People who wear belts, mend straps or do light craft work need a clean round hole now and then, in leather, card or soft plastic sheet. They want one cheap hand tool with several hole sizes on it, not a set of loose punches and a hammer. The product is a hand-held rotary hole punch, squeezed in one hand like pliers. The size is chosen by turning, without tools, and each size must hold its place while the user cuts.

It lives in a kitchen drawer or a damp shed and must not rust visibly over a winter there. It must lock shut for storage and open by itself in use. Waste must clear itself, and the cutting edges must survive being squeezed shut with no work in place. Nothing outside the tool mates with it, and no product standard governs it.

| Need | Target or limit |
|---|---|
| Yearly volume | 100,000 |
| Hole sizes | six: smallest 2 mm, largest 4.5 to 5 mm, steps of 1 mm at most |
| Work | leather up to 4 mm thick |
| Hole centre from edge of work | at least 20 mm |
| Open gap for the work | at least 15 mm |
| Hand squeeze, 30 mm in from the handle ends | 300 N with no lasting bend |
| Force at the cutting edge from that squeeze | at least 550 N |
| Opening force at the same place | 1 to 5 N over the whole stroke |
| Thumb force to change size | 20 N at most |
| Overall length | 220 mm at most |
| Across handle tips | open 120 mm, locked 75 mm at most |
| Mass | 250 g at most |
| Life | 5,000 holes |
| Factory cost | 3 euros at most |

## Design

**How long a jaw can be**

Reach and cutting force pull against each other, so I start with the jaw. The grip sits 95 mm behind the pivot if the handles are about 125 mm long. To turn 300 N there into 550 N at the edge, the jaw arm may be at most 300 × 95 / 550 = 52 mm. The joint itself blocks the first 21 mm or so ahead of the pivot, so 20 mm of reach needs at least 41 mm. I take 44.9 mm, which gives 300 × 95 / 44.9 = 635 N. A 60 mm jaw would reach further, but stretched to the 220 mm length limit the tool would still give only about 510 N.

The swing has its own window. A 15 mm gap needs about 20 degrees, and 120 mm across the tips allows about 29. I choose 23.5.

**A flat anvil for six sizes**

A die hole would have to match each punch, and one hole cannot match six. I let a bevelled tube cut against a flat anvil instead. Hardened steel there would blunt the edge at the first empty squeeze, so the anvil is copper, 7.5 mm across and headed from wire. Its flat is 6.9 mm wide after rounding. The largest edge is 4.9 mm over its land, which leaves 1 mm all round for indexing error.

**Levers of folded sheet**

Forged levers are the obvious choice for strength. A solid handle 13 mm wide, 8 mm thick and 180 mm long weighs 147 g, so a pair weighs 294 g before there is a turret. That breaks the mass limit, and trimming and machining forgings works against 3 euros. I fold both levers from 1.52 mm C45 sheet into channels, with an inside bend radius of 1.5 thicknesses.

The anvil lever is one channel from jaw to handle tip, 13.5 mm wide at the joint and handle and narrower at the jaw. The turret lever has to fork anyway to hold the turret, so its free walls are the ones to set outward around the joint. They stand 13.9 mm apart inside, which leaves 0.2 mm each side. A straight channel wide enough for the joint would avoid the step, but it adds 2.4 mm to turret and handle. I prefer two handles of nearly equal width.

The step costs strength. At the step in the neck the load acts 38.8 mm off the middle of two plates 18.8 mm wide: 635 × 38.8 / (2 × 1.52 × 18.8² / 6) = 138 MPa, plus 9 MPa of direct pull. An offset e in sheet t adds 3e/t times that again. Making the turret lever 13.5 mm wide too would need a 1.72 mm offset and give about 645 MPa. At 14.5 mm wide the offset is 1.22 mm and the stress 147 × 3.4 = 500 MPa. Mild steel would stay bent, so the levers are hardened to 45 HRC after forming. The notch beside the step, where the opening handle stops, has a 3 mm radius to ease its root. I estimate 700 MPa of compression there, still to be tested.

At this volume dies pay. Both levers are blanked, folded and trimmed. On the turret lever a second die wedges the joint plates outward with a tapered punch, so both offsets lie along its stroke. The holes come after forming, because forming draws the cheeks in.

The levers, latch, hub and axles get 25 µm of electroless nickel. Damp places usually call for 20 µm or more, and 5 µm would fall 15 µm short. This nickel also grows evenly inside channels and bores, so the parts are made smaller and their holes larger by its thickness wherever they mate. The hardened parts are baked afterwards, because hydrogen from the bath could crack them.

**A turret that empties through its own bearing**

Six tubes stand radially in a hub of free-cutting steel, 27.5 mm in diameter and 11.06 mm wide. Their seats are 7.5 mm in diameter and stop 8.2 mm from the centre, which leaves 1.7 mm between neighbours. At 6.4 mm they would run into each other.

Slugs travel inward, and a solid axle would block them. I use two short hollow axles instead, one through each cheek, pressed into the hub with their ends 5.3 mm apart. Slugs fall between the ends and out through 9.5 mm bores. The axles are headed hollow from wire. A knurl on the pressed part takes up their scatter, so nothing needs grinding.

Screwed-in tubes could be replaced when worn, but that means 600,000 threaded tubes and seats a year. I press them in. The price is that a blunt tube cannot be changed. They are turned from X39Cr13 stainless bar, hardened to about 50 HRC and ground. Blackened C45 would be cheaper, but blackening hardly protects once the oil is gone. All six share one shank, so any tube fits any seat. The seats are reamed to 7.55 mm, and the nickel brings them down to 7.5 mm. They cut 2.0, 2.5, 2.8, 3.2, 4.0 and 4.8 mm. Behind 4 mm of cutting bore each tube opens by 0.3 mm, so slugs run free.

**Clicks without a ball**

A ball and spring need a deep pocket, and the cheek is only 1.52 mm thick. A 0.61 mm leaf spring screwed to the front cheek does the job instead. Its rounded nose passes through a window into 90 degree grooves in the hub's face and touches both flanks, so the seat has no play. The cutting force points through the hub's centre and does not load the click. The leaf is of hardened X39Cr13 like the tubes, since brass plating alone would let it rust. The screw is a bought stainless M2.5 × 4, which has 3.4 pitches of thread in the cheek. That thread is tapped 4 × 0.025 = 0.1 mm over size, which the nickel on its flanks takes up.

**Opening and locking**

A torsion coil of 1.5 mm galvanised wire fits around the pivot rivet, inside the anvil lever. With 4.3 turns of 7.5 mm mean diameter and its two legs it gives about 7.5 N·mm per degree. Fitted with 20 degrees of preload it pushes 20 × 7.5 / 95 = 1.6 N open and 43.5 × 7.5 / 95 = 3.4 N closed.

A stamped hook on the anvil lever's back wall drops over a stud on the turret lever. It holds the levers 2.1 degrees short of closed, so the edges are off the copper in the drawer. A bought wave washer on a plain washer, both stainless, gives the hook its friction.

**Putting it together**

Hardening and coating are finished first. The rivets and the stud are headed from stainless wire and left bare, because thick nickel would crack where their tails are upset. The tubes are pressed into the hub. The latch and its washers are riveted to the anvil lever, and the stud to the turret lever. The anvil lever goes jaw first between the joint plates, then the spring goes up into the joint, and the pivot rivet is upset. The anvil is staked. The turret slides between the cheeks and both axles are pressed home. The leaf and its screw come last.

**Against the brief**

- Volume: not shown yet. Dies, heading and bar turning suit 100,000 a year, but the cycle times of riveting and of straightening the cheeks have to be worked out.
- Hole sizes: met, 2.0 to 4.8 mm, largest step 0.8 mm. The hole left in stretchy leather is to be tested.
- Leather 4 mm thick: to be tested. The largest edge gets 635 / (π × 4.8) = 42 N per millimetre.
- Reach: met, about 23 mm.
- Open gap: met, 17.4 mm at the largest tube, the worst case.
- 300 N with no lasting bend: to be tested at the neck and notch.
- Edge force: met, 635 N less a few newtons for the spring.
- Opening force: met as drawn, 1.6 to 3.4 N against 1 to 5 N. To keep 1 N, the spring's free angle may fall short by 20 − 95 / 7.5 = 7.3 degrees at most.
- Opening by itself: open. This force is light, and a tube stuck in thick leather may need a pull by hand. The grip of the leather has to be measured against the spring's 3.4 × 95 / 44.9 = 7.2 N at the edge. If it is more, the tool needs a stripper, which isn't in the model yet.
- Thumb force: to be tested. I estimate 6 N oiled and 15 N dry.
- Waste: to be tested. The largest slug, 4.8 mm across, has a 5.1 mm bore and then the 5.3 mm gap between the axles.
- Length: met, about 198 mm.
- Handle tips: met, 108 mm open and 64 mm locked, where 120 and 75 mm are allowed. A 0.1 mm error in lever width moves the open stop by about a third of a degree.
- Mass: met, 200 g and about 6 g of nickel, under the 250 g limit.
- Life, and edges after empty squeezes: to be tested.
- Rust: to be tested. If the nickel scatters by a tenth, 25 × 0.9 = 22.5 µm remain, against the 20 µm that damp places usually call for. All other steel is stainless, except the galvanised spring, whose cut ends are bare but lie inside the levers. This adds cost, and finished samples must pass a damp test, then be punched with.
- Cost: not costed, so the 3 euros stay open until the pieces, nickel and assembly are priced. Pressed sheet, headed pins, pressed-in tubes and a joint without adjustment serve it.

Some risks remain. The tube tips agree within 0.1 mm only if the seat floors hold 0.05 mm, so I gauge them at assembly. I estimate an index error of 1.1 degrees, or 0.5 mm at the tip, which stays on the copper but lands the rim slightly tilted. One side of the largest rim then stands 4.9 × sin 1.1° = 0.09 mm off, so trial holes must show that it still cuts clean all round. The free cheeks may need straightening after the quench. The tails of the latch rivet and stud must be set on a horn inside the channels, which is slow. The tapered punch has to be proved on the first tools.

design.py (build123d, millimetres) builds the pieces and their assembly, and ends with product, the parts list, where each made piece names the folder of its shop programs. Its other words: bodies: what moves as one, the first standing still; joins: how the copies of a body hold; joints: a tree, each at 0 in the pose drawn; after: joints that move first; holds_by: the pair that keeps a setting, or hand, or load; flexible: thin and springy; stops: copies that meet at the end of a range; followers: pushed along until they touch; springs: their two ends; order: each copy with the way it comes from, and how far; show: about six seconds of the product at work; stands: false if it is held, hung or bolted down; set: formed after fitting; limbs: a latch, tab or flap that bends as part of its piece; yearly: how many are made in a year; spec: the ratings, loads, sizes and flows of such a product; turn: leaves its place by turning.

FILE: design.py
"""Revolving punch pliers of pressed steel. The levers lie in XY, with +Z to the front and the pivot at the origin. Mating sizes are over the nickel."""
from functools import cache
from math import acos, atan2, cos, degrees, radians, sin, tan

from build123d import *


# Both levers
SHEET, PLAY, PIVOT_HOLE, PIVOT_TAIL_HOLE = 1.52, 0.2, 5, 4
BEND_R = 2.5 * SHEET  # outside; the tightest that C45 takes
SWING, CORNER_R = 23.5, 0.8
GRIP_COUNT, GRIP_PITCH, GRIP_ROW, GRIP_DEPTH, DIAMOND = 10, 5.5, 1.9, 0.2, (2, 1.3)  # the diamonds end on the shoulder, where the die lets go
BEYOND = 110  # a channel runs on past its trim line

# Anvil lever
ANVIL_LEVER_W = 13.5
JAW_SLOPE, JAW_AHEAD, JAW_BEHIND, HANDLE_END_SLOPE = 20, 13, 11, 11
ANVIL_BACK = [(-30, 1.5), (-26, 1.5), (-18, 4), (-11, 6), (13, 8.8), (30, 8.5), (49, 5), (70, -1.5), (97, -12), (111, -16), (130, -20)]
ANVIL_EDGE = [(-52.5, 4), (-41, -3.5), (-33, -7.5), (-24, -9), (-8, -9), (3, -7), (13, -3.5), (24, -1.5), (40, -3), (58, -7.5), (88, -19),
              (109, -25), (116, -25.5), (122, -23.5), (128, -18)]
JAW_NOSE, NOSE_R = [(-53, 6.5), (-51, 10)], 2
# x, channel width, depth and breadth of its shoulders; where they are broader than deep, they leave the wall in a crease
ANVIL_ROWS = [(-60, 11.5, BEND_R, BEND_R), (-35, 12.5, BEND_R, BEND_R), (-29, 13, 3.3, 4.3), (-15, ANVIL_LEVER_W, 4.6, 6.5), (-9, ANVIL_LEVER_W, 5, 6.5),
              (0, ANVIL_LEVER_W, BEND_R, BEND_R), (135, ANVIL_LEVER_W, BEND_R, BEND_R)]
ANVIL_GRIP = (117, 4)

# Turret lever, with X along its two offsets
TURRET_LEVER_W = 14.5  # keeps the offsets shallower than the sheet, which spares the neck
JOINT_W = ANVIL_LEVER_W + 2 * (PLAY + SHEET)
OFFSET_SLOPE, OFFSETS, OFFSET_FROM = 10, (-13.5, -10.5, 7.4, 9.4), -15
OFFSET_LEAD = 20  # the sizing punch's lead-in, and the die's relief for it
TURRET_BACK, TURRET_BACK_R = [(90, -102), (33, -54), (0.5, -19.5), (-55, -9.5), (-55, 70)], [100, 4, 10]
TURRET_EDGE = [(81, -97), (84, -89.5), (82.5, -83), (78.5, -77), (67.5, -67.5), (47, -50.5), (28, -31.5), (22, -22.5), (16.5, -13), (12, -2.5), (8.2, 7)]
NOTCH, NOTCH_R = (9.3, 5.9), 3  # its upper lip stops the opening handle; round, to ease the stress at its root
NECK_BACK = [(11, 7), (4, 17), (-1.5, 26), (-8, 33.5), (-10.5, 38.5), (-11.5, 44), (-13.5, 48), (-19.5, 52)]
NECK_FRONT = [(-25.5, 25), (-20, 22.5), (-15.5, 19), (-12.5, 14.5), (-11, 7), (-11, 0), (-10, -5.5), (-6.3, -11), (-0.5, -16.5)]
WEB_END, FORK_R = (0.5, -22), 6
CHEEK_R, CHEEK_ARC, WINDOW_D = 14.3, (75, 165), 5.6
BEARING_HOLE, TURRET_GRIP = 14, (22, 2)

TURRET_REACH, TURRET_ANGLE, TIP_R, TUBE_PHASE = 48.6, 114, 23.7, 259
TUBES = [(2.0, 4), (2.5, 4.5), (2.8, 5), (3.2, 5), (4.0, 5.5), (4.8, 6.5)]  # hole cut and root of the taper, clockwise
STEP = 360 / len(TUBES)
EDGE_LAND, BEVEL_LENGTH, BEVEL_WALL = 0.05, 1, 0.38
CUTTING_BORE_LENGTH, SLUG_ROOM, LEAD_IN, HEEL_D = 4, 0.3, 0.8, 5.6
HUB_D, HUB_BORE, HUB_W, HUB_CHAMFER = 27.5, 12, TURRET_LEVER_W - 2 * (SHEET + PLAY), 0.3
SEAT_D, TIGHT = 7.5, 0.028  # over the hub's nickel, as tight as H7/s6, since the nickel scatters too; any tube fits any seat
SEAT_FLOOR, SEAT_REAMED, SEAT_POINT, SLUG_HOLE, SLUG_HOLE_END = 8.2, 0.1, 118, 5.1, 4.5
CLICK_R, GROOVE_FROM, GROOVE_DEPTH = 11.4, 9, 1.4  # radial 90 degree grooves for the leaf's nose

# Two short hollow axles, one through each cheek; the slugs drop out between their ends
AXLE_BORE, RIM_D, RIM_H, RIM_ROUNDS = 9.5, 16, 1, (0.8, 2.3)
JOURNAL_D, JOURNAL_L = BEARING_HOLE - 0.15, PLAY + SHEET + 0.1  # its shoulder seats on the hub, so the rim cannot pinch the cheek
SPIGOT_D, SPIGOT_L = HUB_BORE + 0.05, (HUB_W - SLUG_HOLE - PLAY) / 2  # knurled, and pressed into the hub

# Detent leaf, with X from its screw to its nose; corners are x, y, radius
LEAF_OUTLINE = [(2, -5, 0), (26, -2, 0), (28.5, -1.4, 0), (35, -1.4, 0), (35, 1.4, 0), (28.5, 1.4, 0), (26, 2.2, 0), (18, 4.5, 20), (2, 5, 0), (-3.6, 5, 1), (-7.9, -6, 1)]
LEAF_SCREW, LEAF_ROOT = (-2.4, 15.8), 3.5
LEAF_T, LEAF_BEND_R, LEAF_RISE = 0.61, 1, 7
NOSE_DOWN, NOSE_UP, NOSE_TAIL = 72, 78, 0.5  # the tip dips through the window and curls up again, so it rides both ways
LEAF_PRELOAD = 5  # free, the arm rises so many degrees less, so it presses on the hub
SCREW_HEAD, SCREW_CROSS = (5, 2.1), (2.6, 0.6, 1.2)
SCREW_D, SCREW_L, SCREW_HOLE = 2.5, 4, 2.6  # ISO 7045 M2.5 x 4 in the cheek, tapped 0.1 over size for the nickel; the close hole locates the leaf

# Anvil and rivets: diameter, height
ANVIL_HEAD, ANVIL_NECK, RIM_ROUND, PIVOT_HEAD, HEAD_LAND = (7.5, 3.3), (5.5, 0.7), 0.3, (9.5, 2.6), 0.3
ANVIL_STEM, ANVIL_TAIL, PIVOT_TAIL = 3, (4.6, 1.2), (6.5, 1.6)
LATCH_RIVET_HOLE, LATCH_RIVET_HEAD, LATCH_RIVET_TAIL = 3, (8, 1.5), (4.6, 1.2)

# Latch, on the back wall of the anvil lever; pulled back, it hooks over a stud on the turret lever, and the spring seats the stud behind its beak
LATCH_TAB = [(13.5, 13, 0), (11.7, 21, 0.9), (9.5, 21, 0.9), (8, 13.3, 1), (10.8, 13, 0)]
SHELF, TAB_AT = 8.8, 1  # the tab is cranked over the handle's back: that shelf is the stop of the stowed latch
LATCH_BODY = [(10.8, 6.2, 0), (10.8, 4.2, 2), (16.5, -1.6, 4), (23, -1.6, 4), (28, 2.1, 4), (47.2, 2.1, 2), (44.5, -4.1, 0.8), (50.5, -4.9, 2), (50.5, 5, 3), (30, 7.4, 20),
              (17.5, 7.2, 2), (13.5, 4.3, 0.8), (13.5, 6.2, 0)]
LATCH_AT, LATCH_HOLE, LATCH_SWING, LATCHED = (20, 2.8), 4.2, 75, SWING - 2.1
WASHER_BORE, WASHER_D = 4.3, 9  # M4
PLAIN_T, WAVE_T, WAVE_ROOM = 0.8, 0.5, 0.7  # ISO 7089 seats DIN 137, whose waves give the latch its friction; they are drawn flat
STUD_AT, STUD = (17.7, -24.7), (4.5, 3.5)  # on the turret lever's own axes; diameter, height

# Return spring; its legs (length, direction) press on the insides of the anvil lever and the turret lever
WIRE, COIL_R, COIL_PITCH, COILS, LEGS = 1.5, 3.75, 1.55, 4, ((24, 6.8), (29, -70.6))
SPRING_PRELOAD = 20  # free, the legs stand so many degrees wider; closing winds the coil tighter

FLOOR = 108.4


def polar(r, angle):
    return Vector(r * cos(radians(angle)), r * sin(radians(angle)))


def turned(point, angle):
    return Vector(point).rotate(Axis.Z, angle)


TURRET_AT = polar(TURRET_REACH, TURRET_ANGLE)
TO_SCREW = Vector(LEAF_SCREW) - TURRET_AT
WINDOW_ANGLE = degrees(atan2(TO_SCREW.Y, TO_SCREW.X) + acos(CLICK_R / TO_SCREW.length))  # the leaf lies square to the groove under its nose
WINDOW_AT = TURRET_AT + polar(CLICK_R, WINDOW_ANGLE)
INDEX = 270 - JAW_SLOPE - SWING + STEP - TUBE_PHASE  # the turn that brings the second tube square to the anvil
GROOVE_PHASE = (WINDOW_ANGLE - INDEX - TUBE_PHASE) % STEP
ANVIL_SEAT = turned(TURRET_AT, SWING) - polar(TIP_R + ANVIL_HEAD[1] + ANVIL_NECK[1], 90 - JAW_SLOPE)
SEAT_CONE = tan(radians(90 - SEAT_POINT / 2))
LEAF_ANGLE = WINDOW_ANGLE + 90
LATCH_BACK = ANVIL_LEVER_W / 2 + PLAIN_T + WAVE_ROOM + SHEET
PIVOT_STEPS = [(PIVOT_HOLE - PLAY, JOINT_W - SHEET), (PIVOT_TAIL_HOLE, SHEET)]
LATCH_STEPS = [(LATCH_HOLE - PLAY, LATCH_BACK - ANVIL_LEVER_W / 2), (LATCH_RIVET_HOLE, SHEET)]
COIL_TURN = 360 * COILS + 180 + LEGS[1][1] - LEGS[0][1]


def coil(share):
    return polar(COIL_R, LEGS[0][1] + 90 + COIL_TURN * share) + Vector(0, 0, COIL_PITCH * COIL_TURN / 360 * (share - 0.5))


LEG_TIPS = [coil(end) + polar(*leg) for end, leg in enumerate(LEGS)]


def rounded(corners):
    """A face from its corners (x, y, radius)."""
    with BuildSketch() as face:
        Polygon(*[c[:2] for c in corners], align=None)
        for x, y, radius in corners:
            if radius:
                fillet(face.vertices().sort_by_distance((x, y))[0], radius)
    return face.sketch


def grip(back, start, rows, width):
    """The diamonds coined into a handle's back: from a length along it, in so many staggered rows to each side."""
    with BuildPart() as pit:
        for z, size in ((GRIP_DEPTH, 1.2), (-GRIP_DEPTH, 0.4)):
            with BuildSketch(Plane.XY.offset(z)):
                Polygon(*[(x * size * DIAMOND[0], y * size * DIAMOND[1]) for x, y in ((1, 0), (0, 1), (-1, 0), (0, -1))], align=None)
        loft(ruled=True)
    with BuildLine(Plane.ZY) as section:
        FilletPolyline((-width / 2, -width), (-width / 2, 0), (width / 2, 0), (width / 2, -width), radius=BEND_R)
    across, pits = section.wire(), []
    for row in range(-rows, rows + 1):
        v = 0.5 + row * GRIP_ROW / across.length
        spot = Plane(across @ v, x_dir=(1, 0, 0), z_dir=(across % v).cross(Vector(1, 0, 0))).location
        spots = [(start + (k + row % 2 / 2) * GRIP_PITCH) / back.length for k in range(GRIP_COUNT - row % 2)]
        pits += [Plane(back @ u, x_dir=back % u, z_dir=(0, 0, 1)).location * spot * pit.part for u in spots]
    return pits


def anvil_back():
    with BuildLine() as back:
        jaw = Line(ANVIL_SEAT - polar(JAW_AHEAD, -JAW_SLOPE), ANVIL_SEAT + polar(JAW_BEHIND, -JAW_SLOPE))
        Spline(jaw @ 1, *ANVIL_BACK, tangents=(jaw % 1, polar(1, -HANDLE_END_SLOPE)), tangent_scalars=(1, 1))
    return back.wire()


def anvil_row(x):
    a, b = next(pair for pair in zip(ANVIL_ROWS, ANVIL_ROWS[1:]) if x <= pair[1][0])
    return [u + (v - u) * (x - a[0]) / (b[0] - a[0]) for u, v in zip(a[1:], b[1:])]


@cache
def anvil_form(inset, stations=64):
    """The outside of the anvil lever's channel or, with an inset, its inside."""
    back = anvil_back()
    with BuildPart() as form:
        for k in range(stations + 1):
            top, way = back @ (k / stations), back % (k / stations)
            width, depth, breadth = anvil_row(top.X)
            y, wall, flat = top.Y - inset / way.X, width / 2 - inset, width / 2 - breadth
            crease = y - depth + inset * depth / breadth
            with BuildSketch(Plane.ZY.offset(-top.X)):
                with BuildLine():
                    Polyline((wall, crease), (wall, -BEYOND), (-wall, -BEYOND), (-wall, crease))
                    Line((-flat, y), (flat, y))
                    for side in (1, -1):
                        TangentArc((side * flat, y), (side * wall, crease), tangent=(side, 0))
                make_face()
        loft()
    return form.part


def anvil_grip():
    return grip(anvil_back(), *ANVIL_GRIP, ANVIL_LEVER_W)


def make_anvil_lever():
    with BuildPart() as lever:
        add(anvil_form(0))
        with BuildSketch() as side:
            with BuildLine():
                edge = Spline(*ANVIL_EDGE)
                nose = ThreePointArc(edge @ 0, *JAW_NOSE)
                Polyline(nose @ 1, (0, BEYOND), (ANVIL_EDGE[-1][0], BEYOND), edge @ 1)
            make_face()
            fillet(side.vertices().sort_by(Axis.X)[0], NOSE_R)
            Circle(PIVOT_HOLE / 2, mode=Mode.SUBTRACT)
        extrude(amount=ANVIL_LEVER_W, both=True, mode=Mode.INTERSECT)
        add(anvil_form(SHEET), mode=Mode.SUBTRACT)
        with BuildSketch(), Locations(LATCH_AT):
            Circle(LATCH_RIVET_HOLE / 2)
        extrude(amount=-ANVIL_LEVER_W, mode=Mode.SUBTRACT)
        with Locations(Plane(ANVIL_SEAT, z_dir=polar(1, 90 - JAW_SLOPE))):
            Hole(ANVIL_STEM / 2, 2 * SHEET)
        add(anvil_grip(), mode=Mode.SUBTRACT)
    return lever.part


@cache
def turret_channel(inset):
    """The outside of the turret lever's channel or, with an inset, its inside."""
    start, end = TURRET_BACK[0], TURRET_BACK[-1]
    with BuildPart() as form:
        with BuildSketch():
            with BuildLine():
                FilletPolyline(*TURRET_BACK, radius=TURRET_BACK_R)
                Polyline(end, (BEYOND, end[1]), (BEYOND, start[1]), start)
            make_face()
            offset(amount=-inset)
        extrude(amount=TURRET_LEVER_W / 2 - inset, both=True)
        fillet([e for e in form.edges().filter_by(Plane.XY) if e.center().X < start[0] and e.center().Y < end[1] - 2 * SHEET], BEND_R - inset)
    return form.part


@cache
def turret_form(inset):
    """The channel with its joint plates set out. Ahead of the lever's edge they taper back into it, so the sizing punch wedges the walls outward."""
    wall, plate, low, high = TURRET_LEVER_W / 2, JOINT_W / 2, OFFSETS[0] - BEND_R, OFFSETS[-1] + BEND_R
    side = [(low, wall, 0), *zip(OFFSETS, (wall, plate, plate, wall), (BEND_R - SHEET, BEND_R, BEND_R, BEND_R - SHEET)), (high, wall, 0)]
    with BuildPart() as form:
        add(turret_channel(inset))
        for x, sunk in ((OFFSET_FROM - OFFSET_LEAD, SHEET), (OFFSET_FROM, 0)):
            with BuildSketch(Plane.YZ.offset(x + inset)) as pad:
                add(rounded([(y, sunk - z, radius) for y, z, radius in side] + [(y, z - sunk, radius) for y, z, radius in side[::-1]]))
                offset(amount=-inset, kind=Kind.INTERSECTION)
        loft(ruled=True)
        extrude(pad.sketch, amount=BEYOND - OFFSET_FROM - 2 * inset)
    return form.part


def turret_grip():
    return grip(Edge.make_line(*TURRET_BACK[:2]), *TURRET_GRIP, TURRET_LEVER_W)


def make_turret_lever():
    hub = turned(TURRET_AT, OFFSET_SLOPE)
    with BuildPart() as lever:
        add(turret_form(0))
        add(turret_form(SHEET), mode=Mode.SUBTRACT)
        with BuildSketch() as side:
            with BuildLine():
                cheek = CenterArc(hub, CHEEK_R, *CHEEK_ARC)
                edge = Spline(*TURRET_EDGE)
                Line(edge @ 1, NECK_BACK[0])
                Spline(*NECK_BACK, cheek @ 0, tangents=(Vector(NECK_BACK[1]) - NECK_BACK[0], cheek % 0), tangent_scalars=(1, 1))
                front = Spline(cheek @ 1, *NECK_FRONT, tangents=(cheek % 1, Vector(NECK_FRONT[-1]) - NECK_FRONT[-2]), tangent_scalars=(1, 1))
                Polyline(front @ 1, WEB_END, (WEB_END[0], -BEYOND), edge @ 0)
            make_face()
            with Locations(NOTCH):
                Circle(NOTCH_R, mode=Mode.SUBTRACT)
            fillet(side.vertices().filter_by(lambda v: v.X > 0 and v.Y > 0), CORNER_R)
            fillet(side.vertices().sort_by_distance(NECK_FRONT[-1])[0], FORK_R)
            with Locations(hub):
                Circle(BEARING_HOLE / 2, mode=Mode.SUBTRACT)
            Circle(PIVOT_TAIL_HOLE / 2, mode=Mode.SUBTRACT)
        extrude(amount=JOINT_W, both=True, mode=Mode.INTERSECT)
        with BuildSketch():
            for at, size in (((0, 0), PIVOT_HOLE), (WINDOW_AT, WINDOW_D), (LEAF_SCREW, SCREW_D)):
                with Locations(turned(at, OFFSET_SLOPE)):
                    Circle(size / 2)
        extrude(amount=JOINT_W, mode=Mode.SUBTRACT)
        with BuildSketch(), Locations(STUD_AT):
            Circle(LATCH_RIVET_HOLE / 2)
        extrude(amount=-JOINT_W, mode=Mode.SUBTRACT)
        add(turret_grip(), mode=Mode.SUBTRACT)
    return lever.part


def radial(k, r):
    """A plane across tube k, at radius r from the turret's centre."""
    return Plane(polar(r, -k * STEP), z_dir=polar(1, -k * STEP))


def make_hub():
    with BuildPart() as groove:
        with BuildSketch(Plane.YZ.offset(GROOVE_FROM)):
            Polygon((-GROOVE_DEPTH, 0), (0, -GROOVE_DEPTH), (GROOVE_DEPTH, 0), align=None)
        extrude(amount=HUB_D / 2)
        with Locations((GROOVE_FROM, 0, -GROOVE_DEPTH / 2)):
            Cone(0, GROOVE_DEPTH, GROOVE_DEPTH, arc_size=180, rotation=(0, 0, 90), align=(Align.CENTER, Align.MIN, Align.CENTER))
    with BuildPart() as hub:
        Cylinder(HUB_D / 2, HUB_W)
        Hole(HUB_BORE / 2)
        chamfer(hub.edges().filter_by(GeomType.CIRCLE), HUB_CHAMFER)
        for k in range(len(TUBES)):
            with Locations(radial(k, HUB_D / 2)):
                Hole(SEAT_D / 2, HUB_D / 2 - SEAT_FLOOR)
            with Locations(radial(k, SEAT_FLOOR)):
                CounterSinkHole(SLUG_HOLE / 2, SEAT_D / 2 - SEAT_REAMED, SEAT_FLOOR - SLUG_HOLE_END, SEAT_POINT)
        with Locations((0, 0, HUB_W / 2)), PolarLocations(0, len(TUBES), GROOVE_PHASE):
            add(groove.part, mode=Mode.SUBTRACT)
    return hub.part


def tube_outside(cut, root):
    """Heel, lead-in, shank, shoulder, taper and bevel (r, z); z counts from the turret's centre. The heel is a cone that bears on the seat's floor."""
    heel, floor, shank = HEEL_D / 2, SEAT_D / 2 - SEAT_REAMED, (SEAT_D + TIGHT) / 2
    return [(heel, SEAT_FLOOR - (floor - heel) * SEAT_CONE), (floor, SEAT_FLOOR), (shank, SEAT_FLOOR + LEAD_IN), (shank, HUB_D / 2), (root / 2, HUB_D / 2),
            (cut / 2 + BEVEL_WALL, TIP_R - BEVEL_LENGTH), (cut / 2 + EDGE_LAND, TIP_R)]


def make_punch_tube(cut, root):
    """It is pressed in by the shoulder at the root of its taper. Its bore widens behind the edge, so that the slugs run free."""
    relief, step, outside = (cut + SLUG_ROOM) / 2, TIP_R - CUTTING_BORE_LENGTH, tube_outside(cut, root)
    with BuildPart() as tube:
        with BuildSketch(Plane.XZ):
            Polygon(*outside, (cut / 2, TIP_R), (cut / 2, step), (relief, step), (relief, outside[0][1]), align=None)
        revolve()
    return tube.part


def make_hollow_axle():
    """Its shoulder lies on z = 0; the rim keeps the cheek from spreading."""
    bore, spigot, journal, rim, top = AXLE_BORE / 2, SPIGOT_D / 2, JOURNAL_D / 2, RIM_D / 2, JOURNAL_L + RIM_H
    with BuildPart() as axle:
        with BuildSketch(Plane.XZ):
            add(rounded([(bore, -SPIGOT_L, 0), (spigot, -SPIGOT_L, HUB_CHAMFER), (spigot, 0, 0), (journal, 0, 0), (journal, JOURNAL_L, 0), (rim, JOURNAL_L, 0),
                         (rim, top, RIM_ROUNDS[0]), (bore, top, RIM_ROUNDS[1])]))
        revolve()
    return axle.part


def leaf_line():
    """Heel, root, knee, nose and tip of the leaf's underside, with the nose riding on the hub's face."""
    nose, half, root = LEAF_BEND_R + LEAF_T, radians(NOSE_DOWN + NOSE_UP) / 2, Vector(LEAF_ROOT, 0)
    centre = Vector((WINDOW_AT - Vector(LEAF_SCREW)).length, nose - SHEET - PLAY)
    apex = centre + polar(nose / cos(half), (NOSE_UP - NOSE_DOWN) / 2 - 90)
    knee = Axis(root, polar(1, LEAF_RISE)).intersect(Axis(apex, polar(1, -NOSE_DOWN)))
    return [Vector(LEAF_OUTLINE[-1][0], 0), root, knee, apex, apex + polar(nose * tan(half) + NOSE_TAIL, NOSE_UP)]


def make_detent_leaf():
    with BuildPart() as leaf:
        with BuildSketch(Plane.XZ):
            with BuildLine():
                FilletPolyline(*leaf_line(), radius=[LEAF_BEND_R + LEAF_T, LEAF_BEND_R, LEAF_BEND_R + LEAF_T])
                offset(amount=LEAF_T, side=Side.LEFT)
            make_face()
        extrude(amount=CHEEK_R, both=True)
        with BuildSketch():
            add(rounded(LEAF_OUTLINE))
            Circle(SCREW_HOLE / 2, mode=Mode.SUBTRACT)
        extrude(amount=CHEEK_R, both=True, mode=Mode.INTERSECT)
    return leaf.part


def make_latch():
    top, crank = SHELF + SHEET, LATCH_BACK + TAB_AT - SHEET / 2
    with BuildPart() as latch:
        with BuildSketch(Plane.YZ):
            with BuildLine():
                FilletPolyline((-BEYOND, 0), (top, 0), (top, crank), (BEYOND, crank), radius=[BEND_R, BEND_R - SHEET])
                offset(amount=SHEET, side=Side.LEFT)
            make_face()
        extrude(amount=BEYOND)
        with BuildSketch():
            add(rounded(LATCH_TAB + LATCH_BODY))
            with Locations(LATCH_AT):
                Circle(LATCH_HOLE / 2, mode=Mode.SUBTRACT)
        extrude(amount=BEYOND, mode=Mode.INTERSECT)
    return latch.part

def rivet(head, steps, tail):
    """A domed head on z = 0, a shouldered shank below it, and the upset tail."""
    shank, z = [], 0
    for size, length in steps:
        shank += [(size / 2, z), (size / 2, z - length)]
        z -= length
    with BuildPart() as piece:
        with BuildSketch(Plane.XZ):
            with BuildLine():
                dome = TangentArc((0, head[1]), (head[0] / 2, HEAD_LAND), tangent=(1, 0))
                upset = TangentArc((0, z - tail[1]), (tail[0] / 2, z), tangent=(1, 0))
                Polyline(dome @ 1, (head[0] / 2, 0), *shank, upset @ 1)
                Line(upset @ 0, dome @ 0)
            make_face()
        revolve()
    return piece.part


def make_pivot_rivet():
    return rivet(PIVOT_HEAD, PIVOT_STEPS, PIVOT_TAIL)


def make_latch_rivet():
    return rivet(LATCH_RIVET_HEAD, LATCH_STEPS, LATCH_RIVET_TAIL)

def staked(tail, stem, *head):
    """A flat head on z = 0, a stem through the sheet below it, and the upset tail."""
    z = -SHEET - tail[1]
    with BuildPart() as piece:
        for size, height in (tail, (stem, SHEET), *head):
            with BuildSketch(Plane.XY.offset(z)):
                Circle(size / 2)
            extrude(amount=height)
            z += height
        levels = piece.edges().filter_by(GeomType.CIRCLE).group_by(Axis.Z)
        fillet([levels[k].sort_by(SortBy.RADIUS)[-1] for k in (0, -2, -1)], RIM_ROUND)
    return piece.part


def make_anvil():
    return staked(ANVIL_TAIL, ANVIL_STEM, ANVIL_NECK, ANVIL_HEAD)


def make_latch_stud():
    return staked(LATCH_RIVET_TAIL, LATCH_RIVET_HOLE, STUD)


def make_return_spring(points=100):
    with BuildPart() as spring:
        with BuildLine() as path:
            first, last = Line(LEG_TIPS[0], coil(0)), Line(coil(1), LEG_TIPS[1])
            Spline(*[coil(k / points) for k in range(points + 1)], tangents=(first % 1, last % 0), tangent_scalars=(1, 1))
        with BuildSketch(path.wire() ^ 0):
            Circle(WIRE / 2)
        sweep()
    return spring.part


def make_washer(thickness):
    with BuildPart() as washer:
        Cylinder(WASHER_D / 2, thickness, align=(Align.CENTER, Align.CENTER, Align.MIN))
        Hole(WASHER_BORE / 2)
    return washer.part


def make_leaf_screw():
    (head, height), (span, slot, depth) = SCREW_HEAD, SCREW_CROSS
    with BuildPart() as screw:
        Cylinder(head / 2, height, align=(Align.CENTER, Align.CENTER, Align.MIN))
        fillet(screw.edges().sort_by(Axis.Z)[-1], height / 2)
        Cylinder(SCREW_D / 2, SCREW_L, align=(Align.CENTER, Align.CENTER, Align.MAX))
        with BuildSketch(Plane.XY.offset(height)):
            Rectangle(span, slot)
            Rectangle(slot, span)
        extrude(amount=-depth, mode=Mode.SUBTRACT)
    return screw.part


STAND = Pos(0, 0, FLOOR) * Rot(90, 0, 0)


def world(point, front=0):
    return list((STAND * Pos(Vector(point) + Vector(0, 0, front))).position)


def toward(angle):
    return [cos(radians(angle)), 0, sin(radians(angle))]


if __name__ == "__main__":
    turret = STAND * Pos(TURRET_AT) * Rot(0, 0, TUBE_PHASE)
    leaf = STAND * Pos(*LEAF_SCREW, TURRET_LEVER_W / 2) * Rot(0, 0, LEAF_ANGLE)
    latch = STAND * Pos(0, 0, -LATCH_BACK)
    axle = Pos(0, 0, HUB_W / 2) * make_hollow_axle()
    tubes = [turret * radial(k, 0).location * make_punch_tube(*sizes) for k, sizes in enumerate(TUBES)]
    assembly = Compound(children=[
        STAND * Rot(0, 0, -OFFSET_SLOPE) * make_turret_lever(),  # Turret lever-1
        STAND * make_anvil_lever(),  # Anvil lever-1
        STAND * Pos(0, 0, JOINT_W / 2) * make_pivot_rivet(),  # Pivot rivet-1
        STAND * make_return_spring(),  # Return spring-1
        turret * make_hub(),  # Hub-1
        turret * axle,  # Hollow axle-1
        turret * Rot(180, 0, 0) * axle,  # Hollow axle-2
        tubes[0],  # Punch tube 20-1
        tubes[1],  # Punch tube 25-1
        tubes[2],  # Punch tube 28-1
        tubes[3],  # Punch tube 32-1
        tubes[4],  # Punch tube 40-1
        tubes[5],  # Punch tube 48-1
        leaf * make_detent_leaf(),  # Detent leaf-1
        leaf * Pos(0, 0, LEAF_T) * make_leaf_screw(),  # Leaf screw-1
        STAND * Pos(ANVIL_SEAT) * Rot(0, 0, -JAW_SLOPE) * Rot(-90, 0, 0) * make_anvil(),  # Anvil-1
        latch * make_latch(),  # Latch-1
        latch * Pos(*LATCH_AT, SHEET) * make_washer(WAVE_T),  # Wave washer-1
        latch * Pos(*LATCH_AT, SHEET + WAVE_ROOM) * make_washer(PLAIN_T),  # Plain washer-1
        latch * Pos(LATCH_AT) * Rot(180, 0, 0) * make_latch_rivet(),  # Latch rivet-1
        STAND * Rot(0, 0, -OFFSET_SLOPE) * Pos(*STUD_AT, -TURRET_LEVER_W / 2) * Rot(180, 0, 0) * make_latch_stud(),  # Latch stud-1
    ])

TUBE_NAMES = [f"Punch tube {cut * 10:.0f}" for cut, _ in TUBES]  # in tenths of a millimetre
TUBE_COPIES = [name + "-1" for name in TUBE_NAMES]
AXLES = ["Hollow axle-1", "Hollow axle-2"]
FRONT, BACK = [0, -1, 0], [0, 1, 0]
product = {
    "name": "Revolving punch pliers",
    "yearly": 100000,
    "stands": False,
    "pieces": {
        # Levers and latch are formed soft, then hardened and tempered: mild steel of this section takes a set in a firm grip.
        # All nickel is electroless, 0.025 thick; pieces whose tails are upset after coating are stainless instead.
        "Turret lever": {"folder": "turret_lever", "material": "steel C45", "finish": "nickel"},
        "Anvil lever": {"folder": "anvil_lever", "material": "steel C45", "finish": "nickel"},
        "Pivot rivet": {"folder": "pivot_rivet", "material": "cold-heading stainless steel X3CrNiCu18-9-4", "finish": "stainless steel", "set": True},
        # The spring is of patented, galvanised wire, and is stress relieved after coiling
        "Return spring": {"folder": "return_spring", "material": "spring steel", "finish": "zinc steel", "flexible": True},
        "Hub": {"folder": "hub", "material": "free-cutting steel 11SMnPb30", "finish": "nickel"},
        "Hollow axle": {"folder": "hollow_axle", "material": "cold-heading steel C10C", "finish": "nickel"},
        **{name: {"folder": name.lower().replace(" ", "_"), "material": "stainless steel X39Cr13", "finish": "stainless steel"} for name in TUBE_NAMES},
        "Detent leaf": {"folder": "detent_leaf", "material": "stainless steel X39Cr13", "finish": "stainless steel", "flexible": True},
        "Leaf screw": {"bought": "ISO7045 M2.5x4", "finish": "stainless steel"},
        "Anvil": {"folder": "anvil", "material": "copper", "finish": "copper", "set": True},
        "Latch": {"folder": "latch", "material": "steel C45", "finish": "nickel"},
        "Wave washer": {"bought": "DIN137 M4", "finish": "stainless steel"},
        "Plain washer": {"bought": "ISO7089 M4", "finish": "stainless steel"},
        "Latch rivet": {"folder": "latch_rivet", "material": "cold-heading stainless steel X3CrNiCu18-9-4", "finish": "stainless steel", "set": True},
        "Latch stud": {"folder": "latch_stud", "material": "cold-heading stainless steel X3CrNiCu18-9-4", "finish": "stainless steel", "set": True},
    },
    "bodies": {
        "turret lever": ["Turret lever-1", "Pivot rivet-1", "Detent leaf-1", "Leaf screw-1", "Latch stud-1", "Return spring-1"],
        "anvil lever": ["Anvil lever-1", "Anvil-1", "Latch rivet-1", "Wave washer-1", "Plain washer-1"],
        "turret": ["Hub-1", *AXLES, *TUBE_COPIES],
        "latch": ["Latch-1"],
    },
    "joins": [["Pivot rivet-1", "Turret lever-1", "stake"], ["Anvil-1", "Anvil lever-1", "stake"], ["Latch rivet-1", "Anvil lever-1", "stake"],
              ["Latch stud-1", "Turret lever-1", "stake"], *[[copy, "Hub-1", "press"] for copy in AXLES + TUBE_COPIES]],
    "joints": [
        {"name": "index", "type": "hinge", "on": "turret lever", "moves": "turret", "at": world(TURRET_AT), "axis": FRONT, "holds_by": ["Detent leaf-1", "Hub-1"]},
        {"name": "squeeze", "type": "hinge", "on": "turret lever", "moves": "anvil lever", "at": world((0, 0)), "axis": BACK, "range": [0, SWING], "after": {"index": INDEX}},
        {"name": "lock", "type": "hinge", "on": "anvil lever", "moves": "latch", "at": world(LATCH_AT), "axis": FRONT, "range": [-LATCH_SWING, 0],
         "after": {"index": INDEX, "squeeze": SWING}, "holds_by": ["Wave washer-1", "Latch-1"]},
    ],
    "stops": [{"joint": "squeeze", "at": 0, "between": ["Anvil lever-1", "Turret lever-1"]},
              {"joint": "squeeze", "at": SWING, "between": ["Anvil-1", TUBE_COPIES[1]]},
              {"joint": "lock", "at": -LATCH_SWING, "between": ["Latch-1", "Latch stud-1"]},
              {"joint": "lock", "at": 0, "between": ["Latch-1", "Anvil lever-1"]}],
    "springs": [{"copy": "Return spring-1", "from": ["turret lever", world(LEG_TIPS[1])], "to": ["anvil lever", world(LEG_TIPS[0])]}],
    "limbs": [{"name": "click", "of": "Detent leaf-1", "box": [[LEAF_ROOT, -8, -3], [36, 8, 5]], "range": [-1, 2],
               "at": world(Vector(LEAF_SCREW) + polar(LEAF_ROOT, LEAF_ANGLE), (TURRET_LEVER_W + LEAF_T) / 2), "axis": toward(LEAF_ANGLE + 90)}],
    "followers": [{"joint": "click", "between": ["click", "Hub-1"], "toward": 1}],
    "order": [
        {"put": ["Turret lever-1"]},
        {"put": ["Latch stud-1"], "from": BACK, "travel": 10},
        {"group": "lower jaw", "steps": [
            {"put": ["Anvil lever-1"]},
            {"put": ["Plain washer-1"], "from": BACK, "travel": 10},
            {"put": ["Wave washer-1"], "from": BACK, "travel": 10},
            {"put": ["Latch-1"], "from": BACK, "travel": 15},
            {"put": ["Latch rivet-1"], "from": BACK, "travel": 10}]},
        {"put": ["@lower jaw"], "turn": {"at": world((0, 0)), "axis": BACK, "angle": 4}, "from": toward(-6.5), "travel": 90},
        {"put": ["Return spring-1"], "from": toward(-30), "travel": 50},
        {"put": ["Pivot rivet-1"], "from": FRONT, "travel": 25},
        {"put": ["Anvil-1"], "from": toward(90 - JAW_SLOPE), "travel": 10},
        {"group": "turret", "steps": [
            {"put": ["Hub-1"]},
            *[{"put": [tube], "from": toward(TUBE_PHASE - k * STEP), "travel": 10} for k, tube in enumerate(TUBE_COPIES)]]},
        {"put": ["@turret"], "from": toward(TURRET_ANGLE), "travel": 45},
        {"put": AXLES[:1], "from": FRONT, "travel": 10},
        {"put": AXLES[1:], "from": BACK, "travel": 10},
        {"put": ["Detent leaf-1"], "from": FRONT, "travel": 10},
        {"put": ["Leaf screw-1"], "from": FRONT, "travel": 10},
    ],
    "show": [{"move": {"index": INDEX - STEP}, "seconds": 0.8}, {"move": {"squeeze": SWING}, "seconds": 0.8}, {"move": {"squeeze": 0}, "seconds": 0.6},
             {"move": {"index": INDEX + STEP}, "seconds": 1.2}, {"move": {"squeeze": SWING}, "seconds": 0.8},
             {"move": {"lock": -LATCH_SWING}, "seconds": 0.6}, {"move": {"squeeze": LATCHED}, "seconds": 0.3}, {"move": {"squeeze": SWING}, "seconds": 0.3},
             {"move": {"lock": 0}, "seconds": 0.6}, {"move": {"squeeze": 0}, "seconds": 0.6}],
    "spec": {"grams": 200, "loads": [{"joint": "squeeze", "newtons": 300}]},
}
